We keep hearing from cell-biology labs that want to inject single living cells and can't afford the big systems. I'd like us to build a complete injection workstation: an inverted microscope with phase contrast and fluorescence, a motorised three-axis micromanipulator steered by joystick, a pressure injector with its own keypad, the lamp supplies, and something under the microscope that keeps the building's shaking away. A centrifuge at 3,000 rpm is often running next door. Plan for 300 a year and a build cost near €11,000, optics included. We have a general instrument shop (mills, lathes, gear cutting, sheet metal, printing, painting, electronics) and the usual outside foundries, moulders, spring makers, forgers and optics houses.

The needle and its holder weigh up to 50 g. Each axis needs at least 22 mm of travel, 7.5 mm/s and steps no coarser than 0.2 µm. The needle goes in at about 45 degrees, adjustable by at least 8 degrees each way. It must reach the floor of a 35 mm dish, 10 mm high, and lift clear of the rim. Leave 60 mm free above the dish floor. The stage should move 60 by 40 mm by hand, and focus 8 mm, with a fine knob slower than 0.2 mm a turn. Eyes are 58 to 72 mm apart.

It takes 1.0 mm glass capillaries, M25 x 0.75 objectives (10, 20 and 40 x, 60 mm parfocal), 30 mm eyepieces and a C-mount camera. Injection pressure goes up to 6 bar, and many labs have no house air. Mains is 230 V through IEC C14 inlets, to IEC 61010-1. If the power fails, the needle must stay put and its pressure must drain. Everything has to fit a bench of 1,800 by 900 mm and weigh under 65 kg.

## Design

**What the needle and the bench demand**

The 50 g payload is small. The hard cases are a 0.2 µm step, an axis that holds without power, and a tip that stays beside the cell while the user focuses or moves the dish. I count heights from the bench; the inside of the dish floor lies at 434 mm and its rim at 443 mm.

**Keeping tip and cell together**

1. *Focus moves the objectives, not the stage.* A rising stage would carry the dish past the needle. Here the nosepiece runs on a size 12 rail over 10 mm, and the stage height is fixed.

2. *The manipulator hangs from the fixed stage bed.* A post from the table would have to be about 265 mm tall, with the whole stand in the path between tip and dish. A milled bracket under the bed keeps that path short. Slots let the stack move 11 mm away from the dish. At that end the bracket's heel is only 5 mm from the screws. With 24 N of head about 120 mm from the heel, the pull is 24 × 120 / 5 = 576 N, shared by two M5 screws.

3. *Y is at the bottom, then Z, a hand swivel, and X on top.* X reaches over the stage, and the swivel swings it 90 degrees aside for a dish change. With Z at its lowest, the swivel plate is still 14.5 mm above the stage.

**One axis, built three times**

4. *All three modules share a body, screw, guide and motor.* Each is 44 mm square and 160 mm long without the motor guard. That makes 900 bodies a year from one set of fixtures, which serves the cost aim. Only the vertical axis has its own slide plate, set so that most of its stroke lies above the dish.

5. *The screw is M6 with 1 mm pitch.* With 200 motor steps and 32 microsteps, one step is 1 / 6,400 = 0.156 µm. A 2 mm lead would give 0.31 µm and miss the target. With so small a lead the screw also locks itself, so no brake is needed against the load. Top speed takes 450 rpm.

6. *Force.* At 0.6 A the motor gives 0.04 N m at that speed. At 25% screw efficiency this is 0.04 × 2π / 0.001 × 0.25 = 63 N; I rate it at 40 N. Z lifts about 1.5 kg, or 15 N. On X and Y a coil spring of 4 to 11 N presses the nut on one flank against backlash. On Z the weight does that, and the spring carries part of it.

7. *Guide.* Two preloaded size 7 rails, 22 mm apart, carry four carriages. On Y, 18 N at no more than 61 mm gives 18 × 61 / 22 = 50 N on a rail, against a rating of 980 N.

**Getting into the dish**

8. *The tool tilts from 35 to 55 degrees.* At 45 degrees the Z stroke runs from 1.7 mm below the dish floor to 14 mm above the rim. At 55 degrees it still clears the rim by 4 mm. At flat angles the holder is set forward and the stack moved back on its slots. X and Z move together to drive the tip along its own axis.

9. *The holder lies in an open cradle.* It lifts out with its capillary, and a slit ring marks its reach.

**Seeing the cell**

10. *The condenser has f 50.* At its lowest setting the lens leaves 69 mm above the dish floor. One phase ring serves all three Ph1 objectives.

11. *Two gear stages drive the focus rack.* A coarse turn gives 1.64 mm, and a 10:1 ball reducer makes that 0.16 mm for the fine knob. A pinion straight on the rack would give 37.7 mm a coarse turn. A ball clutch lets go at about 0.03 N m, which limits the rack force to 0.03 × 2π / 0.00164 = 115 N.

12. *The stage runs on 190 mm miniature rails.* At the ends of 70 by 50 mm of travel the carriages are still fully on them. Racks and two coaxial knobs move it.

**Quiet, light and narrow**

13. *The microscope stands on two MDF boards on four tennis balls.* Loose balls would let a push roll the stand away, so a ring milled from 12 mm MDF and glued under the lower board holds each one. Its 60 mm bore leaves 2.8 mm all round for the ball to bulge. An air table would eat much of the budget. The balls sag 4 mm, which suggests √(9,810 / 4) / 2π = 8 Hz, well below the centrifuge's 50 Hz. Granite boards of the same size would add about 27 kg and bring the estimated 49 kg to 76 kg.

14. *The two large cases are stacked, and so are the lamp supplies.* The set is then about 1.50 by 0.74 m. With the cases side by side it would be about 1.87 m wide.

**Air and power**

15. *The injector makes its own air.* A 10 bar compressor on rubber mounts fills a vessel of about 50 ml to between 6.4 and 7 bar, relieved at 8. Two chambers hold injection and holding pressure; a 3/2 valve switches between them for the pulse. The vent valves are open without current.

16. *Cables.* At its module each motor cable ends in two keyed plugs, one on the motor under a hood and one on the limit board under the module's cover, so nothing is spliced. The circular connectors are keyed by kind. The air tube arches from the holder to the injector with slack for the travel.

**Making it at 300 a year**

- Base and lamp hood: sand-cast aluminium, then machined. A die-casting tool for a 500 mm base would not pay back. The base has 8 mm walls and 1.2 degrees of draft.
- Module bodies and slide plates, stage plates, column post, focus post, slide and arm: milled 6061, with rail shoulders cut in the same set-up as their seats.
- Knobs, condenser, side port, camera adapter, lead screws and holder parts: turned. Pinions, wheels and knob ribs: hobbed.
- Case shells, console shells and column covers: moulded ABS, with draft.
- Prism housings: nylon powder printing, because their inner pockets would need slides in a mould.
- Chassis, supply hoods and joystick floor: laser-cut and bent sheet.
- Keys: moulded silicone. Springs: coiled wire.
- Bought: motors, rails, bearings, couplings, reducer, optics, lamps, valves, compressor, power supplies and joystick.

**Order of assembly and service**

1. Screw the rails into each module; add nut, screw, slide plate, motor, limit board, spring and end block, then plug in and cover.
2. Fit the focus slide to the base from above and the gears from below, then the focus shaft, side port, filter cassette and nosepiece.
3. Add column, upright, stage with the Y module, pillar, lamp head and binocular head.
4. Set the mirrors from below and close the base with its sole plate.
5. Glue the rings under the lower board and lay the boards on the balls; put the stand on the boards; add Z, then X with the tool.
6. Build and place the cases, consoles and supplies; connect cables, earth leads and tube.

For service, the module covers, lamp hood and case shells come off with screws; the Y module must first come off its bracket, which overlaps its cover.

**Check against the brief**

- Volume, 300 a year: the processes are chosen for it.
- Build cost, €11,000: not costed; the parts list must be priced before release. The repeated module, sand casting, MDF and balls serve it.
- Payload 50 g: met; Z needs at most about 15 N of its 40 N.
- Travel, speed, step: travel and speed met, 25 mm and 7.5 mm/s. The commanded step is 0.156 µm; whether the tip follows each one against friction isn't shown and must be measured before release. There is no encoder, so a stalled motor loses its position; the software must then send it back to a limit fork.
- Needle angle: met, 10 degrees each way, with the holder reset below about 44 degrees.
- Dish floor and rim: met, with that resetting. The user must key in a lower limit, since Z can drive the tip into the floor.
- Free height: met, 69 mm.
- Phase contrast and fluorescence: the phase ring, a fluorescein filter block and the mercury lamp are in; the images are to be tested.
- Stage: 70 by 50 mm, met only with objectives up to 44 mm long. With many 20 and 40 x lenses, which are 52 to 58 mm long, it is missed: they enter the stage's opening and cut its travel. The stage top needs a wider opening and a thinner insert; both have to be worked out with long lenses on the nosepiece, and may cost the top some stiffness.
- Focus: met, 10 mm and 0.16 mm a turn.
- Eye distance: met, 55 to 75 mm.
- Capillary, objective, eyepiece and inlet fits: met, with a 1.2 mm bore for the 1.0 mm glass, M25 x 0.75 threads, 30.04 mm sleeves and C14 inlets. The nosepiece has only three places.
- C-mount camera: met. The side port ends in a plain 44 mm mouth, which no camera fits, so a turned adapter with a 44 mm spigot, a 3 mm flange and the C-mount thread sits in it. The image lies 3 + 17.5 = 20.5 mm beyond the mouth, where the camera has its sensor. A cap closes the adapter until then.
- Pressure: 6 bar by design, with 0.4 bar in hand when the compressor cuts in; to be tested.
- Power failure: the screws lock and the vents open; to be tested. Without current a rotor can settle by half a full step, 1 mm / 400 = 2.5 µm; if friction doesn't hold it, the motors need a brake.
- IEC 61010-1: fused inlets and earthed chassis are in; to be tested. Since the stand carries the mercury lamp, a slack earth lead joins it to a stud on the back of that lamp's supply, and two short ones join the lamp house and the lamp's steel starter box to the stand. There is no stop button; with axes that can push 60 N, the risk assessment must settle whether one is needed.
- Centrifuge vibration: to be tested. The building's slower shaking stays open: below 8 × √2 = 11 Hz the balls don't reduce it, and near 8 Hz they amplify it. If floor measurements show shaking there, softer mounts must replace them.
- Bench: met, 1.50 by 0.74 m.
- Mass: met by estimate, 49 kg; to be weighed.
- Other trade-offs: two of the four injector outlets are capped and have no air behind them, and the mercury bulb is special waste.

I have yet to put the new stage opening and insert into the model below, and I won't release it without them.

design.py (build123d, millimetres) builds the pieces and their assembly, and ends with product, the parts list, where each made piece names the folder of its shop programs. Its other words: bodies: what moves as one, the first standing still; joins: how the copies of a body hold; joints: a tree, each at 0 in the pose drawn; stops: copies that meet at the end of a range; couples: gears, screws, belts and cables; followers: pushed along until they touch; springs: their two ends; cables: drawn only; order: each copy with the way it comes from, and how far; show: about six seconds of the product at work; yearly: how many are made in a year; spec: the ratings, loads, sizes and flows of such a product; drives: what moves each axis; tools: tool points with their payload; unit: two parts of one bought reducer or screw. Part 1 of 7:

FILE: design.py
"""Cell microinjection workstation: a three-axis micromanipulator on an inverted microscope
with its joystick console, power unit, injector, keypad, lamp supplies and isolating table."""

import math
from collections import defaultdict
from functools import cache

from build123d import *


UP, DOWN, RIGHT, LEFT, REAR, FRONT = (0, 0, 1), (0, 0, -1), (1, 0, 0), (-1, 0, 0), (0, 1, 0), (0, -1, 0)
CUT = Mode.SUBTRACT


def both(half, middle=0):
    """From one side to the other."""
    return (middle - half, middle + half)


def grid(xs, ys):
    return [(x, y) for x in xs for y in ys]


def polar(radius, angle, centre=(0, 0)):
    return (centre[0] + radius * math.cos(math.radians(angle)), centre[1] + radius * math.sin(math.radians(angle)))


def bearing(a, b):
    return math.degrees(math.atan2(b[1] - a[1], b[0] - a[0]))


def meeting(a, from_a, b, from_b):
    """The point at given distances from two others, on the left of the way from a to b."""
    gap = math.dist(a, b)
    return polar(from_a, bearing(a, b) + math.degrees(math.acos((from_a ** 2 + gap ** 2 - from_b ** 2) / (2 * from_a * gap))), a)


# Metric screws: pitch, clearance hole, cap head, counterbore
METRIC = {2: (0.4, 2.4, 3.8, 4.3), 2.5: (0.45, 2.9, 4.5, 5.2), 3: (0.5, 3.4, 5.5, 6.2), 4: (0.7, 4.5, 7, 7.8),
          5: (0.8, 5.5, 8.5, 9.5), 6: (1, 6.6, 10, 11), 8: (1.25, 9, 13, 14.5), 10: (1.5, 11, 16, 17.5)}
SUNK_HEAD = 2.24  # ISO 10642 head, in diameters
PILOT_HOLE = 2.3  # for 2.9 tapping screws

# ---- Linear module. x runs from the end block toward the motor, along the lead screw; the slide plate lies at -z.
HALF = 22  # a module is 44 square
BODY_L, BLOCK_L = 94, 32
TRAVEL, OVERRUN = 25, 0.5  # the hard stops lie just beyond the limit forks
POSE, LIFT_POSE = 6, -5  # a slide stands this far from the middle of its stroke, toward the motor; the upright one has most of its stroke above the dish
LEAD = 1  # of the M6 lead screw
DECK = (-14.5, -10)  # floor between guide channel and drive rooms
NUT_ROOM, COUPLING_ROOM, ROOM_HALF = (7.5, 50), (62, 86), 18
COVER_T, COVER_HALF = 2, 19.5
COVER_SCREWS = grid((4, 90), both(11.5))
RAIL_L, RAIL_PITCH, RAIL_H, RAIL_SINK = 80, 15, 4.8, 2.3  # size 7 miniature rail
RAIL_HOLES = [RAIL_PITCH * k for k in range(-2, 3)]
GUIDE_H, CARRIAGE_HOLES, CARRIAGES = 8, grid(both(4), both(6)), both(14)
RAIL_X, RAIL_Y = 42, both(11)
RAIL_W, CARRIAGE_W, DATUM_H = 7, 17, 1  # rails and carriages butt against milled shoulders
LAND_X, RIB_X, BLADE_HALF = (0, 76), (16, 68), 2.2
PLATE_X, PLATE_HALF, PLATE_T = (-10, 116), 20, 5
PLATE_TOP = DECK[0] - GUIDE_H
PLATE_FACE = PLATE_TOP - PLATE_T
PLATE_SINK = 2.1
CARRIAGE_SCREWS = [(RAIL_X + c + x, r + y) for c in CARRIAGES for r in RAIL_Y for x, y in CARRIAGE_HOLES]  # in the middle of the stroke
MOUNT_X, MOUNT_HOLES = 46, grid(both(32), both(15))  # pattern by which a slide plate is held
FLANK_HOLES = grid((56, 90), both(7))  # x, z of the pattern by which a body is held
CARRIER_X, CARRIER_L, CARRIER_SCREWS = 28.5, 13, both(3.5)
NUT_D, NUT_FLANGE = 9, 1.5
BEARING_X, BEARING_ID, BEARING_OD, BEARING_W = 52, 5, 11, 5  # two 685
RETAINER_T, RETAINER_SCREWS = 1.5, both(8)
SCREW_TIP, SCREW_TAIL, SHIM_T = 2, 73, 1
COUPLING_X, COUPLING_L, COUPLING_HUBS = 66.5, 19, ((3.5, 2), (15.5, 2.5))  # place and radius of each hub's bore
SPRING_SEAT, SPRING_OD, SPRING_WIRE, SPRING_COILS, SPRING_FREE = -14.5, 14, 0.9, 10, 66  # 4 to 11 N against backlash, too stout to buckle
SPRING_END = CARRIER_X - CARRIER_L / 2
MOTOR_SIDE, MOTOR_L, MOTOR_CAPS, MOTOR_PILOT, MOTOR_SINK = 42.3, 34, (12, 12), 22, 3.5  # NEMA 17 flange
MOTOR_HOLES = grid(both(15.5), both(15.5))
GUARD_L, GUARD_ROOM = 11, (26, 8)
BOARD_T = 1.6
LIMIT_X, LIMIT_L, LIMIT_W, LIMIT_Z, LIMIT_HOLES = 30, 56, 15, 14, grid(both(25), [0])
FORK_X = both((CARRIER_L + TRAVEL) / 2, CARRIER_X)  # the carrier's fin cuts the beam at each end of the travel
BLOCK_SCREWS = [*grid(both(16.5), [15.5]), *grid(both(17.5), [-6])]  # y, z
BLOCK_GRIP = 5
SPIGOT_D, SPIGOT_L, SLIT_W, SLIT_TOP = 20, 15, 1.5, -2
CLAMP_DEPTH = SPIGOT_L + 0.5
CROSS_SLIT = (CLAMP_DEPTH - SLIT_W - BLOCK_L, CLAMP_DEPTH - BLOCK_L)  # level with the bore's floor
CLAMP_X, CLAMP_Z, CLAMP_SINK = -24, -14, 3
STOP_R, SWIVEL_RANGE = 16, 90
HOOD_X, HOOD_HALF, HOOD_T, HOOD_SCREWS = (70, 128), 9, 12, [(75, 6.4), (90, -6.4)]
HOOD_MID = -HALF - HOOD_T / 2
SHEATH_END = HOOD_X[0] + 7  # the cable's cores run on from here to their plugs
LEAD_OUT, LEAD_HOLE = 81, 6  # x and size of the hole through which the cable's small plug reaches the limit board
MOTOR_SOCKET, MOTOR_PLUG = (6 - MOTOR_L, 5), (10, 4, 4.5)  # place and height of the socket on the rear cap; width, thickness and depth of its plug
LIMIT_SOCKET, LIMIT_PLUG, FORK_PINS = (8, 2), (5, 1.9, 3), grid(both(1.25), both(2.5))

# ---- Stack of modules, in the product's frame
STACK_Y, Z_AXIS_X, Y_AXIS_Z, X_ORIGIN = -16, 203, 377, 121
CROSS_T, SWIVEL_T, SWIVEL_REACH = 6, 6, 77
Y_AXIS_X = Z_AXIS_X + 2 * PLATE_FACE - CROSS_T
SWIVEL_Z = Y_AXIS_Z + MOUNT_X + BLOCK_L
X_AXIS_Z = SWIVEL_Z + SWIVEL_T - PLATE_FACE
SWIVEL_HOLES = [(X_ORIGIN + MOUNT_X + x - Z_AXIS_X, y) for x, y in MOUNT_HOLES]
PIVOT, ARM_T, ARM_SCREWS = (-65, -4.5), 8, (-0.5, 5.5)  # x, z on the X module
TILT, TILT_RANGE, TILT_STOP_R, JOURNAL_D = 45, 10, 13, 8
CLAMP_HALF, CLAMP_TOP, HOLDER_V, THUMB_U = 5.5, 20.5, 13.5, 33  # u runs up the holder from the pivot, v across it
LINING, LINING_T = (8.1, 14), 0.5  # friction washer of the tilt clamp
HOLDER_D, HOLDER_U, HOLDER_THREAD, HOLDER_PITCH = 4, (-27, 118), 6, 0.5  # 4 mm capillary holder shank
JAW_U, JAW_V, JAW_ROOT = (24, 46), (HOLDER_V - 1.4, HOLDER_V + 2.8), -2.1  # the cradle is open to the rear
RING_L, RING_GRIP, RING_SLIT = 3, 0.08, 1.2  # the slit ring springs on the holder and slides at about 10 N
TENSION_L, TENSION_SCREW = 18, 9
TIP_U, GLASS_D, GLASS_L = -76, 1, 55  # below 44 degrees of tilt the holder is set further forward
BRACKET_Y, BRACKET_SCREWS = (STACK_Y - 54, STACK_Y + 2), grid([70], (STACK_Y - 46, STACK_Y - 10))
BRACKET_FOOT, BRACKET_SHIFT = 54, 11  # slots let the stack move away from the dish by as much

# ---- Isolating table
BALL_D, BALL_H, BALLS = 67, 63, grid((-174, 210), (-178, 195))  # under the lower board
BALL_RING = (60, 80, 12)  # bore, outside and height; it keeps its ball from rolling away, and leaves it room to bulge
LOWER_BOARD, UPPER_BOARD, FACING_T = (510, 540, 30), (565, 565, 18), 1
LOWER_AT, LOWER_TURN, UPPER_AT = (14, -36), -2, (9, -23)
TABLE_Z = BALL_H + LOWER_BOARD[2] + UPPER_BOARD[2] + FACING_T
STARTER_AT = (142, 125)

# ---- Microscope stand. The optical axis is x = y = 0; heights count from the underside of the base casting.
SOLE_T, PAD_T = 2.5, 1.5
STAND_Z = TABLE_Z + PAD_T + SOLE_T
BASE_HALF, BASE_Y, BASE_WALL, BASE_DRAFT = 95, (-300, 200), 8, 1.2
BASE_NOSE, BASE_BROW, BASE_TOP = 39, -230, 139
SEAT_H, SEAT_HALF, SEAT_Y = 140, 72, (-165, 176)  # machined pad on the base
COLUMN_HALF, COLUMN_Y, COLUMN_CROWN, STUB_H, STUB_ROOF = 43, (-290, -200), 12, 193, 10
SOLE_SCREWS = grid(both(BASE_HALF - BASE_WALL / 2 - 0.5), (-260, -50, 160))
PADS = grid(both(72), (-275, 175))
BEAM_Y, BEAM_D, LENS_D, LENS_T = -240, 22, 25, 6  # light path up the column
MIRROR, MIRROR_H, WEDGE_H, WEDGE = (28, 36, 3), 36, 15, (24, 34, 31)  # the two fold mirrors
WEDGE_JACKS, WEDGE_SCREW = [(-8, 11), (8, 11), (0, -9)], (0, 3)  # three screws tilt each wedge, and a fourth locks it
BRIDGE, BRIDGE_H, BRIDGE_SCREWS, LUG = (168, 38, 8), 14, grid(both(78), [0]), (72, 20, 30)  # inner face, width and top of the cast lugs
BEND_APERTURE, BEND_W = 16, 24  # prism that turns the beam into the head
FOCUS_Y, FOCUS_H, FLANK_X, BUSH_D = -155, 75, 90.5, 20
FOCUS_RANGE = (-7, 3)
COARSE_X, COARSE_L, FINE_L, TUBE_X, ROD_HALF = 102.7, 33, 21, (-134, 110), 152
FINE_X, BUSH_T = COARSE_X + COARSE_L + 0.5, 11.5
RIBS, RIB_MODULE = 74, 0.8  # the coarse knobs' grip
WAVE = (23, 27.6, 0.3, 1.4)  # bore, outside, sheet and working height of the focus drive's friction springs
WAVE_SEAT = FLANK_X + BUSH_T + SHIM_T + WAVE[3] - COARSE_X
REDUCER_D, REDUCER_X, FINE_RATIO = 22, (96, 116), 10  # its housing is held in the right-hand bush
BUSH_SCREWS, BUSH_SINK, KNOB_SCREW = [polar(22, a) for a in both(60)], 4.5, 20
TUBE_D, TUBE_BORE, ROD_D, ROD_FLAT, ROD_BUSH = 8, 5.3, 4, 0.4, (5.5, 6)  # the fine shaft runs in a bush and in the reducer
MODULE, TEETH, GEAR_W, BACKLASH = 0.5, 24, 4, 0.05  # all three rack drives
GEAR_GRIP = 0.02  # gears are this tight on their short seats, and fitted with retaining compound
PITCH_R, TOOTH_PITCH = MODULE * TEETH / 2, MODULE * math.pi
FEED = math.radians(PITCH_R)  # a rack's travel for a degree of its knob
WHEEL_TEETH, CLUSTER_TEETH, GEAR_STEP, HUB_D = 96, 20, 5, 8  # two stages between knobs and rack
WHEEL_R, CLUSTER_R = MODULE * WHEEL_TEETH / 2, MODULE * CLUSTER_TEETH / 2
FOCUS_FEED = math.radians(CLUSTER_R) * TEETH * CLUSTER_TEETH / WHEEL_TEETH ** 2  # 1.64 a coarse turn, 0.16 a fine turn
KNOB_RANGE = [round(end / FOCUS_FEED, 1) for end in FOCUS_RANGE]
SHOULDER_D, AXLE_L = 5, 10
RACK_X, RACK_BACK, RACK_T, RACK_HOLES = (-45, 41), 8, 4.5, grid((5, 33), [-4.3])  # from the pitch point
RACK_GAPS = [k * TOOTH_PITCH for k in range(math.ceil(RACK_X[0] / TOOTH_PITCH), math.floor(RACK_X[1] / TOOTH_PITCH))]
FOCUS_X, FOCUS_RAIL, FOCUS_RAIL_H, FOCUS_RAIL_HOLES = 5, (85, 12, 8), 95.5, [25 * (k - 1.5) for k in range(4)]  # size 12 miniature rail
FOCUS_GUIDE_H, FOCUS_CARRIAGES, FOCUS_CARRIAGE_HOLES, RAIL_BORE = 13, both(20, 2), grid(both(7.5), both(10)), 4.5
POST_X, POST_Y, POST_H, POST_SCREWS = (-16, 24), (-104, -72), (MIRROR_H - 17, SEAT_H), grid(both(11, FOCUS_X), (-96, -80))
FIELD_LENS_Y, POST_FOOT = -120, MIRROR_H + 16  # the post's foot reaches forward under the slide, with the field lens
SLIDE_X, SLIDE_Y, SLIDE_H, SLIDE_SINK, RACK_GRIP = both(15, FOCUS_X), (-149, POST_Y[0] - FOCUS_GUIDE_H), (62, 203), 5, 12
SLIDE_SCREWS, FOCUS_STOP = grid(both(8, FOCUS_X), (-142, -124)), (15.5, FOCUS_RAIL_H + sum(FOCUS_CARRIAGES) / 2)
FOCUS_CARRIAGE_SCREWS = [(FOCUS_X + y, FOCUS_RAIL_H + c + x) for c in FOCUS_CARRIAGES for x, y in FOCUS_CARRIAGE_HOLES]  # x, z
TUBE_AXLE, LIFT_AXLE = (FOCUS_Y, FOCUS_H), (SLIDE_Y[0] - CLUSTER_R, 104.5)  # y, z
IDLE_AXLE = meeting(TUBE_AXLE, PITCH_R + WHEEL_R, LIFT_AXLE, CLUSTER_R + WHEEL_R)
FOCUS_RACK_H = LIFT_AXLE[1] - 4 * TOOTH_PITCH
GEAR_PLATE_X, GEAR_PLATE_SCREWS, GEAR_X = (-33, -25), grid([-29], (-139, -123)), -24.5
CLUSTERS = {"idler": (GEAR_X, *IDLE_AXLE), "lift pinion": (GEAR_X + GEAR_STEP, *LIFT_AXLE)}
CLUTCH_HUB, CLUTCH_BALL, CLUTCH_SLOT = (-28, -12), -17, (2, 2.8, 0.8)  # the ball leaves its slot at about 0.03 N m
CLUTCH_DOG, DOG_D, DOG_GROOVE = -24.5, 2, (2.2, 0.7)  # a dog-point screw runs in a groove of the tube, and keeps the pinion in its place
DECK_T, DECK_Y, DECK_SCREWS = 6, (SEAT_Y[0], -60), [*grid(both(45), [-140]), *grid(both(30, sum(POST_X) / 2), (-102, -74))]  # four lie close round the post
ARM_H, TURRET_X, DRUM_R, DRUM_H, TURRET_T = 8, 20, 35, 30, 16
RIB_H, RIB_WALL, ARM_GRIP = 28, 7, 16  # the arm is a deep channel from the slide to the drum
DRUM_SCREWS = [polar(24, a) for a in (0, 90, 270)]
DETENT_R, DETENTS, OBJECTIVES = 31, (0, 120, 240), (60, 180, 300)
TURRET_R, TURRET_GAP, TURRET_BEARINGS, TURRET_AXLE_L, TURRET_BORE = 36, 0.3, (1, TURRET_T - BEARING_W), 25, 16  # two preloaded 685, one at each face
TURRET_SEAT, CLICK_T, CLICK_SLOT = BEARING_OD - 0.01, 1.5, (3, 2.4)
TURRET_SPRING = (1.2, 7.8, TURRET_AXLE_L - TURRET_T - SHIM_T, 3, 10.4)  # wire, outside, fitted length, coils, free length: 50 N, and 4 N for 0.2 of scatter
OBJECTIVE_D, OBJECTIVE_PITCH = 25, 0.75  # M25 x 0.75, 60 parfocal
PORT_H, PORT_D, PORT_REACH, PORT_L = 91, 40, 32.5, 89
PORT_SCREWS, PORT_GRIP = [polar(26.5, a) for a in (60, 180, 300)], 11
PORT_CUBE, PORT_LOCK, PORT_TUBE_LOCK = 20, (*polar(1, -40), 0), PORT_L - 18  # the lock screws look up and to the front
# A slide in the port's nose brings either the splitter or a plain cube of the same glass path into the beam
PORT_BORE, PORT_SLIDE, PORT_STEP, PORT_BEAM, PORT_DETENT = 34, (-44.5, 30), 22, 18, -40  # counted to the left from the optical axis
SELECTOR_PIN, SELECTOR_PIN_L, SELECTOR_D, SELECTOR_END = 24, 35, 8, 103
SELECTOR_SEAT = PORT_BORE / 2 - 2  # the pin's shoulder stands this far below the port's axis
SELECTOR_AT = (-92.5, 0, PORT_H - SELECTOR_SEAT - SELECTOR_PIN_L + SELECTOR_D / 2)
PORT_LENS = -6.5  # a 2 x relay puts the image 17.5 (C-mount) beyond a 3 mm adapter flange on the tube's mouth
C_MOUNT, ADAPTER_FLANGE = (25.4, 25.4 / 32), 3  # thread 1-32 UN
PLUG_AT, PIN_AT = (-92, -215, 38), (92.5, -175, 28)  # seats of the cap on the left and the pin on the right
BOND_AT = (40, 198, 40)  # seat of the earth leads' screw in the base's rear wall
FLANK_SEATS = {LEFT: [(64, (-FLANK_X, FOCUS_Y, FOCUS_H)), (64, (-FLANK_X, 0, PORT_H)), (34, PLUG_AT), (14, SELECTOR_AT)],  # diameter and middle of each spot face
               RIGHT: [(64, (FLANK_X, FOCUS_Y, FOCUS_H)), (9, PIN_AT)]}
CASSETTE_HALF, CASSETTE_Y, CASSETTE_H, LID_T, LID_EDGE = 135, (-55, 45), 53, 2, 1.5
CASSETTE_SCREWS, LID_SCREWS = grid(both(62), (-36, 27)), grid(both(CASSETTE_HALF - 4), (-45, 35))
CASSETTE_FLOOR, CASSETTE_ROOM = 13, (CASSETTE_Y[0] + 7, CASSETTE_Y[1] - 7)
CUBE, CUBE_SEAT, CUBE_TRAVEL, CUBE_AXLE_L = 36, 14, 32, 5  # the filter block slides aside for transmitted light
CUBE_SLIDE, CUBE_GUIDES, CUBE_DETENT, CUBE_LEVER = ((-68, 121), 44, 4.8), grid((-60, 52), [0]), (30, 16), (112, 0)
LEVER_W, LEVER_ARM, LEVER_PADDLE, LEVER_TOP = 12, (2, 6), (-76, -58), 18  # it runs forward under the cassette, and rises in front of it
LEVER_POST, LEVER_KEY, LEVER_PLAY, LEVER_SINK, LEVER_SCREWS = 9, 1, 0.3, 3.5, grid([0], both(4.5))
SHUTTER, SHUTTER_TRAVEL, SHUTTER_HANDLE = ((-24, 110), 39.8, 6), 30, 104  # it runs along the rear wall
SHUTTER_PINS, SHUTTER_DETENT = grid((-19, 68), [CASSETTE_ROOM[1] - SHUTTER[2] - 1.6]), (52, 7)
EPI_H, EPI_D, EPI_Y, EPI_GROOVE = 172, 30, (41, 215), 0.8
STAGE_H = 280
UPRIGHT_Y, UPRIGHT_HALF, UPRIGHT_SCREWS = (72, 100), 92, grid(both(55), [86])
PILLAR_Y, PILLAR_W, PILLAR_D, LAMP_H = 150, 60, 40, 550
PILLAR_SCREWS, PILLAR_PINS = grid(both(22), both(12)), grid([0], both(12))  # a round pin in front and a diamond pin behind
DIAMOND_HEAD, DIAMOND_SHANK, DIAMOND_LAND = (8, 10), (6, 9), 1.6  # DIN 6321-C 8, short
CORE_HALF, CORE_Y, CORE_SCREWS, CORE_PINS = 25, (-268, -202.85), grid(both(17), (-259, -219)), grid(both(18), [-239])  # column post
SHIELD_Y, SHIELD_H, SHIELD, SHIELD_SCREWS = -255, 374, (208, 106, 3), grid(both(18), [14])
CORE_STEP, PRISM_ROOF = SHIELD_H - 20, (SHIELD_Y + 13.7, 365)  # the roof keeps dust from the prism and fills the shrouds' opening
SHROUD_WALL, SHROUD_DRAFT, SHROUD_SEAM, SHROUD_GAP, SHROUD_SCREWS = 2.5, 0.7, 0.25, 0.3, grid([17], (215, 320))
WINDOW_REACH, SHUT_OFF = CORE_HALF + 0.2, 3  # the edges of the shrouds' windows lean as much as the mould's halves where they shut on each other
SHROUD_ROWS = [(284, 0), (304, 4), (324, 17), (344, 38), (364, 68)]  # height, lean toward the user
YOKE_Y, YOKE_T, YOKE_SCREWS = -72, 21, grid(both(17), [STAGE_H - 11])

# ---- Binocular head: z along the eyepieces, origin on the hinge's flange
HEAD_AT, HEAD_RISE = (0, -310, 374), 35
HINGE_V, HINGE_D, HINGE_L, HINGE_WAVE, FLANGE_D, FLANGE_T, HINGE_THREAD = 18, 34, 58.5, 1.5, 60, 6, (30, 1)
FLANGE_SCREWS = [polar(23, a) for a in (90, 235, 305)]
APRON_T, APRON_HALF, APRON_V, APRON_CHIN = 2, 40, (-27, -6), (25, 18, -36)  # the chin's half width at root and tip, and its reach
APRON_SCREWS = grid(both(20), [-10])
EYE_X, HOUSING_TOP, SLEEVE_L, EYEPIECE_D = 35, 58, 30, 30
HOUSING_ROWS = [(0, 25, -6, 17, 5.5), (15, 29, -4, 22, 3.5), (35, 34, -1, 26, 1), (52, 36, 0, 27, 0)]  # z, x, y, radius, and the bulge of the upper side
LEAVES, LEAF_D, CAP_D = {-1: (HINGE_WAVE, 28.5), 1: (28.5, HINGE_L)}, HINGE_D + 7, 37
# Each half carries a rhomb that reaches into the hub and turns about the beam; the left one has the splitter
EYE_R, RHOMB, RHOMB_Z, HUB_WINDOW = math.hypot(EYE_X, HINGE_V), 20, {-1: 8, 1: 31.5}, 7  # they pass a field of 21.5
CHEEK_FOOT, CHEEK_TOP, CHEEK_HALF, CHEEK_END = {-1: 5.5, 1: LEAVES[1][0]}, HOUSING_TOP - 6, 14.8, EYE_R + 5
CHEEK_STEP = (30, 18)  # beyond this reach the cheeks begin no lower than this
SLEEVE_FOOT, SLEEVE_SCREWS, HOUSING_SEAT = 2.5, grid([0], both(12.4)), 19
EYE_RANGE = {-1: (-9.5, 19), 1: (-19, 9.5)}  # for eyes 55 to 75 apart
EYE_STOP = (26, -42)

# ---- Stage: heights from the underside of its base plate
STAGE_HALF, STAGE_X, BED_X = 100, (-150, 138), (-139.5, 88)
BED_T, SADDLE_TOP, STAGE_TOP, WING = 13, 27, 37, 6
# Each axis runs on two preloaded size 7 rails, set in grooves; all eight carriages are screwed to the saddle
STAGE_GAP, WAY_SEAT, WAY_L, WAY_HOLES = 0.5, 0.5, 190, [RAIL_PITCH * k for k in range(-6, 7)]
WAY_ROOM = 0.5  # a rail butts against one wall of its groove, and has this room at the other
BED_TOP, TOP_UNDER, SADDLE_WELL, BED_SINK = BED_T - STAGE_GAP, SADDLE_TOP + STAGE_GAP, 22, 5.5
Y_WAYS, X_WAYS = [Pos(x, 0, BED_TOP - WAY_SEAT) * Rot(0, 0, 90) for x in (-80, 76)], [Pos(0, y, TOP_UNDER + WAY_SEAT) * Rot(180, 0, 0) for y in (-76, 86)]
# Each axis's first rail is its master, whose carriages butt against a wall of their pockets. The second rail's carriages are tightened
# after a run from end to end: those of y from above, and those of x from below, where the saddle overhangs the bed at its rear stop
MASTER_CARRIAGES, SECOND_CARRIAGES = ([ways[k] * Pos(x, 0, 0) for ways, spread in ((Y_WAYS, 55), (X_WAYS, 45)) for x in both(spread)] for k in (0, 1))
STAGE_TRAVEL = (70, 50)
STAGE_SCREWS = [*grid(both(45), [-85]), *grid(both(45), [86])]
STALK, STALK_D, STALK_END, STALK_KNOB_L, KNOB_GAP = (-145, -85), 5, -238, 20, 1
STALK_BEARING, STALK_SCREWS = (-9, -1), grid([-1.5], both(10.5))  # heights of the bracket's plate, and its screws
STALK_BORE, STALK_BUSH = 5.6, (7, 8)  # the shaft runs in the saddle and in a bush at the tube's foot
TUBE_FOOT = STALK_END + STALK_KNOB_L + KNOB_GAP
STALK_SLEEVE, SLEEVE_THREAD, SLEEVE_STEP = (-60, -30, -14), (14, 1), -22  # the sleeve is fixed, and holds the tube's two bushes and its brake
UPPER_BUSH, LOWER_BUSH = (HUB_D, 10, 8), (12, 14, 10)  # bore, outside and length
THRUST_T, SHAFT_SHIM_T, CIRCLIP, E_CLIP, E_CLIP_H = 1, 0.5, (7.6, 0.8), (4, 0.7), 7  # groove and thickness of each clip
# A sprung brake on each axis, so that neither drags the other: wire, outside, fitted length, coils and free length, 10 N each
TUBE_BRAKE, SHAFT_BRAKE = (1, 11, 8, 3, 11.5), (0.7, 7.2, BED_T - E_CLIP_H - E_CLIP[1] - 2 * SHAFT_SHIM_T, 2, 7)
Y_STOP, X_STOP = (-113, 0), (96, 60)  # two screws in the saddle
INSERT_D, INSERT_T = 104, 2
X_RACK_AT = (STALK[0], STALK[1] - PITCH_R, SADDLE_TOP + SHAFT_SHIM_T)
Y_RACK_AT = (STALK[0] + PITCH_R, STALK[1] + 9 * TOOTH_PITCH, WING - RACK_T)

# ---- Lamp head: heights from its underside
LAMP_HALF, LAMP_Y, LAMP_FLOOR, LAMP_TOP, LAMP_WALL, LAMP_DRAFT = 35, (-35, 174), 13, 67, 6, 3
LAMP_SCREWS = grid(both(LAMP_HALF - 3.2), (26, 118))
SLIDERS, SLIDER, SLIDER_H, SLIDER_X, FILTER_D = (40, 54), ((-26, 58), 41, 3), 17, 33, 34
GUIDE_Y, GUIDE_SCREWS, BULB_Y = (30, 68), grid(both(20), [63]), 100
ROOF_H, ROOF_SCREWS, SLIDER_DETENT_X = SLIDER_H + SLIDER[1] + 0.2, grid([0], (34, 62)), 16
CONDENSER_L, NOSE_SLOT = 82, (12, 29, 36)
CONDENSER_SCREWS, NOSE_SCREWS, NOSE_GRIP = [polar(25, a) for a in (90, 210, 330)], grid([0], both(22.5)), 34
# The ring of light lies in the condenser lens's focal plane: NA 0.13 to 0.17 (Ph1), and 0.26 in bright field
CONDENSER_LENS, CONDENSER_LENS_H = (50, 17, 48.6), -70.6  # diameter, thickness and radius of its faces; its middle below the barrel
NOSE_L, NOSE_BORE, CELL_H, CELL_WALL, CELL_TRAVEL, CELL_SCREW = 52, 34, (-74.3, -37), 3, 4, (110, -45)  # the cell slides on the nose to focus the ring
HEAT_FILTER_T, DIFFUSER_T = 3, 2
CENTRING_X, PHASE_STEP, PHASE_DETENT, PHASE_STOP = both(52), 29, (-15.5, 14), (-27.55, 0)
PHASE_L, PHASE_PLATE_W, CENTRING_H, PHASE_RING = 120, 29, 7.5, (7.5, 2)  # radius and width of the ring of light
RING_CUP, RING_DEPTH, RING_FLOOR, BRIGHT_D = 22, 8, 0.8, 26
PRISM, PRISM_SEAT, LAMP_CABLE_Y = 30, LAMP_FLOOR - 1.5, BULB_Y + 22
LAMP_SHEATH_END = LAMP_FLOOR / 2  # the rubber sheath ends in the floor's well; its PTFE cores run on to the bulb's holder
PRISM_H = SLIDER_H + (SLIDER[1] - PRISM) / 2  # its middle lies on the lamp's beam

# ---- Cases: origin in the middle of the shell's rim
CASE, CASE_WALL, CASE_DRAFT, CASE_PARTING, NOTCH = (370, 245, 95), 3, 1, 8, (270, 40)
SHEET_T, CASE_FOOT, POST_L, PLINTH_H = 1.5, 5, 80, 40
CASE_POSTS, CASE_FEET = grid(both(160), both(100)), grid(both(145), both(80))
CHASSIS, PLINTH, CHASSIS_LIP, PLINTH_LIP = (362, 235, 48), (350, 235), 16, 8  # the lips rise inside the shells
CASE_AT, CASE_TURN, INJECTOR_AT, INJECTOR_TURN = (856, -76), -2.5, (-5, 5), 2  # the injector's place on the power unit
INLET_CUT, INLET_X, SOCKET_D, PORT_LEVEL = (47.5, 27.5), 95, 16, 22  # snap-in IEC C14
POWER_SOCKETS, INJECTOR_SOCKETS = (-115, -85, -55, -25, 5), (-115, -85)
SOCKET_FLAT, SOCKET_KEYS = 7.3, {"motor": 90, "console": 210, "link": 330, "halogen": 30, "arc": 150}  # no plug fits a socket of another kind
POWER_KINDS, INJECTOR_KINDS = ("motor", "motor", "motor", "console", "link"), ("link", "console")
SUPPLY, SUPPLY_HOLES, SUPPLY_AT, EARTH_AT = (99, 82, 30), grid(both(37), both(31)), (95, 20), (100, 75)
BIG_SUPPLY, BIG_SUPPLY_AT, INJECTOR_EARTH = (129, 97, 30), (100, 26), (56, 86)  # the injector's, which starts the compressor
CARD, CARD_HOLES, CARD_LIFT = (150, 100), grid(both(70), both(45)), 8
DRIVER_AT, VALVE_CARD_AT, CARD_INLET, UNLOADER_X = (-65, 25), (-70, 40), (64, -10), -52
OUTLETS, OUTLET_H, OUTLET_D, OUTLET_FLANGE, DRAIN_X = (-107, -42, 88, 153), 19, 8, 4.5, 20
MANIFOLD, MANIFOLD_SCREWS, ELBOW = (92, 38, 26), grid(both(26), [-13]), (12, 18.5)  # height and reach of the inlet's elbow
INJECTION_Y, HOLDING_Y, GALLERY_H, PORT_LOW, VALVE_SCREWS = -9, 9, 17.5, 8, both(16)  # the two pressure chambers
VALVES = [*[("Outlet valve", (INJECTION_Y, HOLDING_Y))] * 2,  # each with the chambers that its middle port can be joined to
          *[(valve, (y,)) for valve in ("Vent valve", "Supply valve") for y in (HOLDING_Y, INJECTION_Y)]]
STATIONS = [13 * (k - 2.5) for k in range(len(VALVES))]
MANIFOLD_AT = (OUTLETS[0] - STATIONS[0], -33)  # its first port lies behind the first outlet, with 35 of tube between them
PUMP_AT, PUMP_HOLES, BUFFER_H, PUMP_PORT, UNLOADER_L = (13, -68), grid(both(18), both(22)), 10, (14.5, -11, 68), 30
TANK_AT, TANK_D, TANK_L, TANK_THREAD, STRAPS = (60, -62), 44, 72, (36, 1.5, 12), (15, 55)
TANK_PORTS = {name: polar(10, 45 + 90 * k) for k, name in enumerate(("Check valve", "Air filter", "Relief valve", "Pressure switch"))}  # rearward and upward
TANK_DRAIN = (0, -14)

# ---- Consoles: origin under the middle of the front edge; v runs up the sloping top
CONSOLE_WALL, CONSOLE_FOOT, CONSOLE_DRAFT = 3, 3, 1
KEY, KEY_FLANGE, KEY_WELL, KEY_PITCH, STUD_END = 16.6, 19, 7.3, 21, 5.35  # the stud ends 0.3 above the switch
STICK_BOX, STICK_SLOPE, STICK_AT, STICK_TURN = (170, 242, 19), 15, (343, -228), -23
STICK_KEYS, STICK_DISPLAY = grid([KEY_PITCH * k for k in range(-2, 3)], (25, 49, 73)), (133, 82, 19)
STICK_Y, STICK_PIVOT, STICK_PLATE, STICK_SCREWS, STICK_RANGE = 200, 52, 58, grid(both(21), both(21)), 15
STICK_POSTS, STICK_REAR_SCREWS, STICK_FLANGE, STICK_CABLE = grid(both(74), [14]), grid(both(55), [9]), 14, 26
PAD_BOX, PAD_SLOPE, PAD_AT, PAD_TURN, PAD_SEAM = (146, 174, 30), 8, (506, -262), -32, 9
PAD_KEYS, PAD_DISPLAY = grid([KEY_PITCH * k for k in range(-2, 3)], (28, 47.5, 67, 86.5)), (141, 96, 16)
PAD_POSTS, PAD_GRIP, PAD_ROOT, PAD_COVE, PAD_CABLE = grid(both(61), (14, 116)), 3.5, 0.7, 1.2, -24
KEY_CARD, KEY_CARD_V, KEY_CARD_HOLES = (112, 102), 58, grid(both(40), both(46.5))
DISPLAY_HOLES, DISPLAY_DEPTH = grid(both(54.5), both(14.5)), 10.5

# ---- Lamp supplies
BOX, BOX_T, BOX_LIP, BOX_FOOT, BOX_BEND = (120, 230, 66), 1, 14, 4, 3
BOX_AT, BOX_TURN = (-386, -57), -3
BEZEL_T, BEZEL_RIM = 1, (6, 5, 7)  # at the sides, below and above
BOX_SCREWS, BOX_FEET = grid(both(50), both(70)), grid(both(51), both(100))
ROCKER_AT, ROCKER_CUT, BOX_EARTH = (38, 29), (13, 19.2), (-24, 70)
BOX_INLET_X, BOX_SOCKET_X = -22, 30
BOX_BOND = (49, PORT_LEVEL)  # x, z of the outer earth stud; the arc lamp's supply earths the stand by it, and the other's is spare
DIMMER_AT, DIMMER_BUSH, DIMMER_TAB, DIMMER_RANGE = (-30, 33), (7, 0.75), 7.8, 300  # the halogen lamp's dimmer; on the arc lamp's supply, its start button


# ======================================================================================================
# Features, each added to or cut from the piece that is being built
# ======================================================================================================

def facing(at, way=UP, turn=None):
    """A place whose z axis points the given way."""
    return Location(Plane(at, x_dir=turn, z_dir=way))


def on(way, level, spots):
    """Points on a face square to an axis: each spot gives the other two coordinates, in the order x, y, z."""
    axis = [abs(c) for c in way].index(1)
    return [(*spot[:axis], level, *spot[axis:]) for spot in spots]


def shifted(spots, by):
    return [(x + by[0], y + by[1]) for x, y in spots]


def block(xs, ys, zs, r=0, along=Axis.Z, mode=Mode.ADD, at=Location()):
    """A block between limits, with its edges along one axis rounded."""
    with BuildPart() as bar:
        with Locations(tuple(sum(span) / 2 for span in (xs, ys, zs))):
            Box(*(abs(span[1] - span[0]) for span in (xs, ys, zs)))
        if r:
            fillet(bar.edges().filter_by(along), r)
    add(at * bar.part, mode=mode)


def outline(corners):
    """A sketch through corners (u, v) or (u, v, radius)."""
    with BuildSketch() as sketch:
        with BuildLine():
            Polyline(*[c[:2] for c in corners], close=True)
        make_face()
        for u, v, radius in (c for c in corners if len(c) == 3):
            fillet(sketch.vertices().sort_by_distance((u, v, 0))[0], radius)
    return sketch.sketch


def disc(radius):
    with BuildSketch() as sketch:
        Circle(radius)
    return sketch.sketch


def profile(axis, span, corners, mode=Mode.ADD):
    """An outline drawn out along x (corners in y, z), y (in x, z) or z (in x, y)."""
    plane = {Axis.X.direction: Plane.YZ.offset(span[0]), Axis.Y.direction: Plane.XZ.offset(-span[0]),
             Axis.Z.direction: Plane.XY.offset(span[0])}[axis.direction]
    extrude(plane * outline(corners), span[1] - span[0], dir=axis.direction, mode=mode)


def turned(*corners, mode=Mode.ADD):
    """A body of revolution about z, through corners (radius, z)."""
    revolve(Plane.XZ * outline(corners), Axis.Z, mode=mode)


def bosses(d, length, way, points, mode=Mode.ADD):
    with Locations(*[facing(p, way) for p in points]):
        Cylinder(d / 2, length, align=(Align.CENTER, Align.CENTER, Align.MIN), mode=mode)


def holes(d, depth, way, points, lead=0):
    """Holes into a face that looks the given way, with a lead-in chamfer if one is named."""
    with Locations(*[facing(p, way) for p in points]):
        Cylinder(d / 2, depth, align=(Align.CENTER, Align.CENTER, Align.MAX), mode=CUT)
        if lead:
            Cone(d / 2, d / 2 + lead, lead, align=(Align.CENTER, Align.CENTER, Align.MAX), mode=CUT)


def tapped(m, depth, way, points):
    """Blind threads, with the core hole running on."""
    holes(m, depth, way, points)
    holes(m - METRIC[m][0], depth + 2.5 * METRIC[m][0], way, points)


def counterbored(m, sink, depth, way, points):
    holes(METRIC[m][1], depth, way, points)
    holes(METRIC[m][3], sink, way, points)


def countersunk(m, depth, way, points):
    holes(METRIC[m][1], depth, way, points, lead=(SUNK_HEAD * m - METRIC[m][1]) / 2)


def detent_cones(spots):
    """Seats for a sprung ball, in a face that looks down from z = 0."""
    with Locations(*on(DOWN, 0, spots)):
        Cone(1.2, 0, 1.2, align=(Align.CENTER, Align.CENTER, Align.MIN), mode=CUT)


def arc_slot(at, radius, start, sweep, width, depth):
    """A curved slot about the place's z axis, cut down from its plane."""
    with BuildSketch() as slot:
        with BuildLine() as path:
            CenterArc((0, 0), radius, start, sweep)
        SlotArc(path.wire(), width)
    extrude(at * slot.sketch, depth, dir=-Plane(at).z_dir, mode=CUT)


def channel(half, height, wall, bend, lip=0):
    """Corners of a sheet bent to a U that opens upward, with lips turned in if it has them."""
    side = [(half, 0, bend + wall), (half, height), (half - wall, height), (half - wall, wall, bend)]
    if lip:
        side[1:3] = [(half, height, bend + wall), (half - lip, height), (half - lip, height - wall), (half - wall, height - wall, bend)]
    return [*side, *[(-c[0], *c[1:]) for c in reversed(side)]]


# ======================================================================================================
# Manipulator: three equal linear modules
# ======================================================================================================

def make_module_body():
    with BuildPart() as body:
        block((0, BODY_L), both(HALF), both(HALF))
        chamfer(body.edges().filter_by(Axis.X).group_by(Axis.Z)[-1], 1)
        block((0, BODY_L), both(COVER_HALF), (HALF - COVER_T, HALF), mode=CUT)
        block((-10, RAIL_X + RAIL_L / 2 + 1.5), both(20), (-HALF, DECK[0]), r=3.5, mode=CUT)  # guide channel
        block(LAND_X, both(RAIL_Y[1] - RAIL_W / 2), (DECK[0] - DATUM_H, DECK[0]))  # its sides set the rails parallel
        for room in (NUT_ROOM, COUPLING_ROOM):
            block(room, both(ROOM_HALF), (DECK[1], HALF), r=5.5, mode=CUT)
        block((1.5, COUPLING_ROOM[0] + 4), both(8), (LIMIT_Z, HALF), r=2.5, mode=CUT)  # seat of the limit board
        block(both((CARRIER_L + TRAVEL) / 2 + OVERRUN, CARRIER_X), both(4.5), (DECK[0] - DATUM_H, DECK[1]), r=2.2, mode=CUT)  # its ends are the hard stops
        holes(SPRING_OD + 1, NUT_ROOM[0], LEFT, [(0, 0, 0)])  # way for the spring
        holes(MOTOR_PILOT + 0.1, BODY_L - COUPLING_ROOM[1], RIGHT, [(BODY_L, 0, 0)], lead=0.4)
        holes(BEARING_OD, 2 * BEARING_W, RIGHT, [(COUPLING_ROOM[0], 0, 0)])
        holes(9.4, COUPLING_ROOM[0] - NUT_ROOM[1], RIGHT, [(COUPLING_ROOM[0], 0, 0)])
        tapped(2, 5, RIGHT, on(RIGHT, COUPLING_ROOM[0], grid(RETAINER_SCREWS, [0])))
        tapped(3, 5.5, RIGHT, on(RIGHT, BODY_L, MOTOR_HOLES))
        tapped(3, 5.8, LEFT, on(LEFT, 0, BLOCK_SCREWS))
        tapped(2, DECK[1] - DECK[0], DOWN, on(DOWN, DECK[0], grid([RAIL_X + x for x in RAIL_HOLES], RAIL_Y)))
        tapped(2, 5, UP, on(UP, HALF - COVER_T, COVER_SCREWS))
        tapped(2, 4.2, UP, on(UP, LIMIT_Z, shifted(LIMIT_HOLES, (LIMIT_X, 0))))
        tapped(3, 6, REAR, on(REAR, HALF, FLANK_HOLES))
        tapped(2, 5, FRONT, on(FRONT, -HALF, HOOD_SCREWS))
        holes(LEAD_HOLE, HALF - ROOM_HALF + 3, FRONT, [(LEAD_OUT, -HALF, 0)])
    return body.part


def make_module_cover():
    with BuildPart() as cover:
        block((0.2, BODY_L - 0.2), both(COVER_HALF - 0.2), (0, COVER_T), r=1)
        countersunk(2, COVER_T, UP, on(UP, COVER_T, COVER_SCREWS))
    return cover.part


def end_block_blank():
    with BuildPart() as end:
        block((-BLOCK_L, 0), both(HALF), both(HALF), r=1.5, along=Axis.X)
        holes(SPIGOT_D, CLAMP_DEPTH, LEFT, [(-BLOCK_L, 0, 0)], lead=0.5)
        holes(24, -SPRING_SEAT - 2, RIGHT, [(0, 0, 0)])
        holes(SPRING_OD + 0.7, -SPRING_SEAT, RIGHT, [(0, 0, 0)])
        holes(6.6, BLOCK_L, RIGHT, [(0, 0, 0)])
        counterbored(3, BLOCK_L - BLOCK_GRIP, BLOCK_L, LEFT, on(LEFT, -BLOCK_L, BLOCK_SCREWS))
        holes(3, 7, LEFT, on(LEFT, -BLOCK_L, [polar(STOP_R, SWIVEL_RANGE / 2)]))
        counterbored(4, CLAMP_SINK, HALF + SLIT_W / 2, FRONT, [(CLAMP_X, -HALF, CLAMP_Z)])
        holes(4, HALF, REAR, [(CLAMP_X, HALF, CLAMP_Z)])
    return end.part


def make_end_block():
    """Seats the bias spring, and is a slit clamp for the swivel or the angle head."""
    with BuildPart() as end:
        add(end_block_blank())
        block((-BLOCK_L, 0), both(SLIT_W / 2), (-HALF, SLIT_TOP), mode=CUT)
        block(CROSS_SLIT, (0, HALF), both(HALF), mode=CUT)  # frees the rear jaw from the floor
    return end.part

def slide_plate(pose):
    with BuildPart() as plate:
        block(PLATE_X, both(PLATE_HALF), (0, PLATE_T), r=2)
        block([x + pose for x in RIB_X], (-BLADE_HALF, RAIL_Y[1] - CARRIAGE_W / 2), (PLATE_T, PLATE_T + DATUM_H))  # the master rail's carriages butt against it
        counterbored(2, PLATE_SINK, PLATE_T, DOWN, on(DOWN, 0, shifted(CARRIAGE_SCREWS, (pose, 0))))
        counterbored(2, PLATE_SINK, PLATE_T + DATUM_H, DOWN, [(CARRIER_X + pose + x, 0, 0) for x in CARRIER_SCREWS])
        holes(3, PLATE_T, DOWN, on(DOWN, 0, shifted(MOUNT_HOLES, (MOUNT_X, 0))))
    return plate.part


def make_slide_plate():
    return slide_plate(POSE)


def make_lift_plate():
    """The upright module's plate: its carriages sit high, so that the tip clears the dish's rim at every tilt."""
    return slide_plate(LIFT_POSE)


def make_nut_carrier():
    """A blade that passes between the carriages, a head for the nut, and a fin for the limit forks."""
    foot = PLATE_TOP + DATUM_H
    side = [(BLADE_HALF, foot), (BLADE_HALF, -7, 2.2), (7, -7, 1), (7, 7, 1), (0.7, 7, 2.2), (0.7, LIMIT_Z - 1.5)]
    with BuildPart() as carrier:
        profile(Axis.X, both(CARRIER_L / 2), [*side, *[(-c[0], *c[1:]) for c in reversed(side)]])
        holes(NUT_D, CARRIER_L, LEFT, [(-CARRIER_L / 2, 0, 0)], lead=0.3)
        tapped(2, 6, DOWN, [(x, 0, foot) for x in CARRIER_SCREWS])
    return carrier.part


def make_lead_nut():
    r = NUT_D / 2 + 0.015  # knurled, and 0.03 tight in the carrier
    with BuildPart() as nut:
        turned((3, -NUT_FLANGE), (5.5, -NUT_FLANGE), (5.5, 0), (r, 0), (r, CARRIER_L - 0.4), (r - 0.4, CARRIER_L), (3, CARRIER_L))
    return nut.part


def make_lead_screw():
    r, seat = BEARING_ID / 2, BEARING_X
    with BuildPart() as screw:
        turned((0, SCREW_TIP), (2.4, SCREW_TIP), (3, SCREW_TIP + 0.6), (3, seat - 3.5), (2.3, seat - 3.5), (2.3, seat - 1.5), (3.4, seat - 1.5),
               (3.4, seat), (r, seat), (r, COUPLING_X - 1), (2, COUPLING_X - 0.5), (2, SCREW_TAIL - 0.3),
               (1.7, SCREW_TAIL), (0, SCREW_TAIL))
    return screw.part


def make_bearing_retainer():
    with BuildPart() as retainer:
        Cylinder(10.6, RETAINER_T, align=(Align.CENTER, Align.CENTER, Align.MIN))
        block(both(11), both(7.5), (0, RETAINER_T), mode=Mode.INTERSECT)
        holes(9.8, RETAINER_T, DOWN, [(0, 0, 0)])
        holes(2.2, RETAINER_T, DOWN, on(DOWN, 0, grid(RETAINER_SCREWS, [0])))
    return retainer.part


def make_bias_spring():
    return make_coil(SPRING_WIRE, SPRING_OD, SPRING_END + POSE - SPRING_SEAT)


def make_lift_spring():
    """Also carries a part of the upright module's load."""
    return make_coil(SPRING_WIRE, SPRING_OD, SPRING_END + LIFT_POSE - SPRING_SEAT)


def make_card(size, spots, hole, corner=3):
    """A bare circuit board."""
    with BuildPart() as card:
        block(both(size[0] / 2), both(size[1] / 2), (0, BOARD_T), r=corner)
        holes(hole, BOARD_T, DOWN, on(DOWN, 0, spots))
    return card.part


def make_limit_board():
    return make_card((LIMIT_L, LIMIT_W), LIMIT_HOLES, 2.2)


def make_cable_hood():
    """Covers the motor's socket and grips the cable; y = 0 lies on the body."""
    with BuildPart() as hood:
        block(HOOD_X, (-HOOD_T, 0), both(HOOD_HALF), r=2, along=Axis.Y)
        block((HOOD_X[0] + 4, HOOD_X[1] - 10), (2 - HOOD_T, 0), both(4.2), r=2.2, along=Axis.Y, mode=CUT)
        block((BODY_L + 2, HOOD_X[1] - 1.5), (2 - HOOD_T, 0), both(HOOD_HALF - 1.5), r=2.2, along=Axis.Y, mode=CUT)
        holes(7, 5, LEFT, [(HOOD_X[0], -HOOD_T / 2, 0)])
        holes(METRIC[2][1], HOOD_T, REAR, on(REAR, 0, HOOD_SCREWS))
    return hood.part


def make_motor_guard():
    """Clear cap over the motor's rear bearing."""
    with BuildPart() as guard:
        block(both(HALF), both(HALF), (0, GUARD_L), r=6)
        holes(*GUARD_ROOM, DOWN, [(0, 0, 0)])
        holes(METRIC[3][3], GUARD_L, DOWN, on(DOWN, 0, MOTOR_HOLES))
    return guard.part


# ---- Joints between the modules, and the tool

def make_mount_bracket():
    """Hangs the Y module beside the stage, and is squared by its step against the bed's edge, or by its slots; in the stage's frame."""
    top, left = Y_AXIS_Z + HALF - STAND_Z - STAGE_H, Y_AXIS_X - HALF
    with BuildPart() as bracket:
        profile(Axis.Y, BRACKET_Y, [(BRACKET_FOOT, -8), (98, -8), (98, top), (left - 12, top), (left - 12, -21), (left, -21), (left, top),
                                    (Y_AXIS_X + 15, top), (Y_AXIS_X + 15, top + 8), (BED_X[1], top + 8), (BED_X[1], 0), (BRACKET_FOOT, 0)])
        counterbored(3, 3.2, 8, UP, [(Y_AXIS_X - z, STACK_Y + MOUNT_X - x, top + 8) for x, z in FLANK_HOLES])
        with BuildSketch(Plane.XY.offset(-8)):
            with Locations(*shifted(BRACKET_SCREWS, (-BRACKET_SHIFT / 2, 0))):
                SlotCenterToCenter(BRACKET_SHIFT, METRIC[5][1])
        extrude(amount=8, mode=CUT)
    return bracket.part


def make_cross_plate():
    """Joins the slide plates of Y (at z = 0, along x) and Z (along y) at a right angle."""
    quarter = [(38, -20, 3), (38, 20, 3), (20, 20, 5.5)]
    corners = [(*tuple(Vector(u, v).rotate(Axis.Z, a))[:2], r) for a in (0, 90, 180, 270) for u, v, r in quarter]
    with BuildPart() as cross:
        profile(Axis.Z, (0, CROSS_T), corners)
        countersunk(3, CROSS_T, UP, on(UP, CROSS_T, MOUNT_HOLES))
        countersunk(3, CROSS_T, DOWN, [(y, x, 0) for x, y in MOUNT_HOLES])
    return cross.part


def make_swivel_plate():
    r = SPIGOT_D / 2 - 0.015
    with BuildPart() as swivel:
        block((-SWIVEL_REACH, HALF), both(HALF), (0, SWIVEL_T), r=1.5)
        turned((0, 0), (r, 0), (r, 0.5 - SPIGOT_L), (r - 0.5, -SPIGOT_L), (0, -SPIGOT_L))
        countersunk(3, SWIVEL_T, DOWN, on(DOWN, 0, SWIVEL_HOLES))
        arc_slot(Pos(0, 0, SWIVEL_T), STOP_R, -SWIVEL_RANGE / 2, SWIVEL_RANGE, 3.1, SWIVEL_T)  # return stop
    return swivel.part


def make_head_spigot():
    r = SPIGOT_D / 2 - 0.015
    with BuildPart() as spigot:
        turned((0, 0), (r, 0), (r, SPIGOT_L - 0.5), (r - 0.5, SPIGOT_L), (0, SPIGOT_L))
        counterbored(2.5, 8, SPIGOT_L, UP, on(UP, SPIGOT_L, grid(ARM_SCREWS, [0])))
    return spigot.part


def make_angle_arm():
    """Slants down from the X module's end to the tool's pivot; in that module's frame."""
    x, z = PIVOT
    with BuildPart() as arm:
        profile(Axis.Y, both(ARM_T / 2), [(-BLOCK_L, -5), (-BLOCK_L - 8, -5, 1), (-BLOCK_L - 10, 5, 2.2), (x - 1.5, z - 10, 6), (x - 10, z + 1, 6),
                                          (-29, 32, 1.5), (-24, 25.5, 1.5), (-BLOCK_L, HALF + 1, 2.2)])
        holes(JOURNAL_D, ARM_T, FRONT, [(x, -ARM_T / 2, z)], lead=0.3)
        arc_slot(facing((x, -ARM_T / 2, z), FRONT, RIGHT), TILT_STOP_R, TILT - TILT_RANGE - 5, 2 * TILT_RANGE, 2.6, ARM_T)
        tapped(2.5, 5.8, RIGHT, on(RIGHT, -BLOCK_L, grid([0], ARM_SCREWS)))
    return arm.part


def tool_carrier_blank():
    front, rear = JAW_U
    with BuildPart() as carrier:
        profile(Axis.Y, both(CLAMP_HALF), [(-7, -7, 6), (14, -7, 6), (rear, 8, 1), (rear, CLAMP_TOP, 1), (front, CLAMP_TOP, 1), (front, 7, 2.2), (-7, 7, 6)])
        holes(HOLDER_D + 0.03, rear - front, RIGHT, [(rear, 0, HOLDER_V)])
        bosses(JOURNAL_D - 0.04, ARM_T, FRONT, [(0, -CLAMP_HALF, 0)])
        holes(4, 2 * CLAMP_HALF + ARM_T, REAR, [(0, CLAMP_HALF, 0)])
        holes(2.5, 6, FRONT, on(FRONT, -CLAMP_HALF, [polar(TILT_STOP_R, -5)]))
        holes(3, CLAMP_TOP - HOLDER_V, UP, [(THUMB_U, 0, CLAMP_TOP)])
    return carrier.part


def make_tool_carrier():
    """Turns on the arm; x runs up the holder, which the thumb screw presses into an open cradle."""
    with BuildPart() as carrier:
        add(tool_carrier_blank())
        block(JAW_U, (JAW_ROOT, CLAMP_HALF), JAW_V, mode=CUT)
    return carrier.part


def make_holder_tube():
    r, (front, rear) = HOLDER_D / 2, HOLDER_U
    with BuildPart() as tube:
        turned((0.8, front - 1.5), (1.45, front - 1.5), (1.45, front), (r - 0.3, front), (r, front + 0.3), (r, rear - 0.3), (r - 0.3, rear), (0.8, rear))
    return tube.part


def make_grip_head():
    """Screws on to the tube's nose at z = 0, which squeezes two O-rings round the glass."""
    with BuildPart() as head:
        turned((0.6, -7), (1.6, -7), (3.25, -3.5), (3.25, HOLDER_THREAD - 1), (2, HOLDER_THREAD - 1), (2, -0.4), (1.75, -0.4), (1.75, -1.3),
               (1.5, -1.3), (1.5, -3.7), (0.6, -3.7))
    return head.part


def make_tube_nut():
    """Screws on to the holder's rear end at z = 0, and squeezes a ferrule round the pressure tube."""
    with BuildPart() as nut:
        turned((2, 1 - HOLDER_THREAD), (3, 1 - HOLDER_THREAD), (3, 2), (1.8, 4), (1.8, 9), (1, 9), (1, 1.8), (1.75, 1.8), (1.75, 0.8), (2, 0.8))
    return nut.part


def depth_ring_blank():
    r = (HOLDER_D - RING_GRIP) / 2
    with BuildPart() as ring:
        turned((r, 0), (3.5, 0), (4, 0.5), (4, RING_L - 0.5), (3.5, RING_L), (r, RING_L))
    return ring.part


def make_depth_ring():
    """Marks the reach, so that the holder goes back to the same place."""
    with BuildPart() as ring:
        add(depth_ring_blank())
        block((0, 5), both(RING_SLIT / 2), (0, RING_L), mode=CUT)
    return ring.part


def make_tension_sleeve():
    """Slides on the holder, and is set as its depth stop."""
    r = HOLDER_D / 2 + 0.015
    with BuildPart() as sleeve:
        turned((r, 0), (3.3, 0), (4, 0.7), (4, TENSION_L - 0.7), (3.3, TENSION_L), (r, TENSION_L))
        holes(2.5, 4, RIGHT, [(4, 0, TENSION_SCREW)])
    return sleeve.part
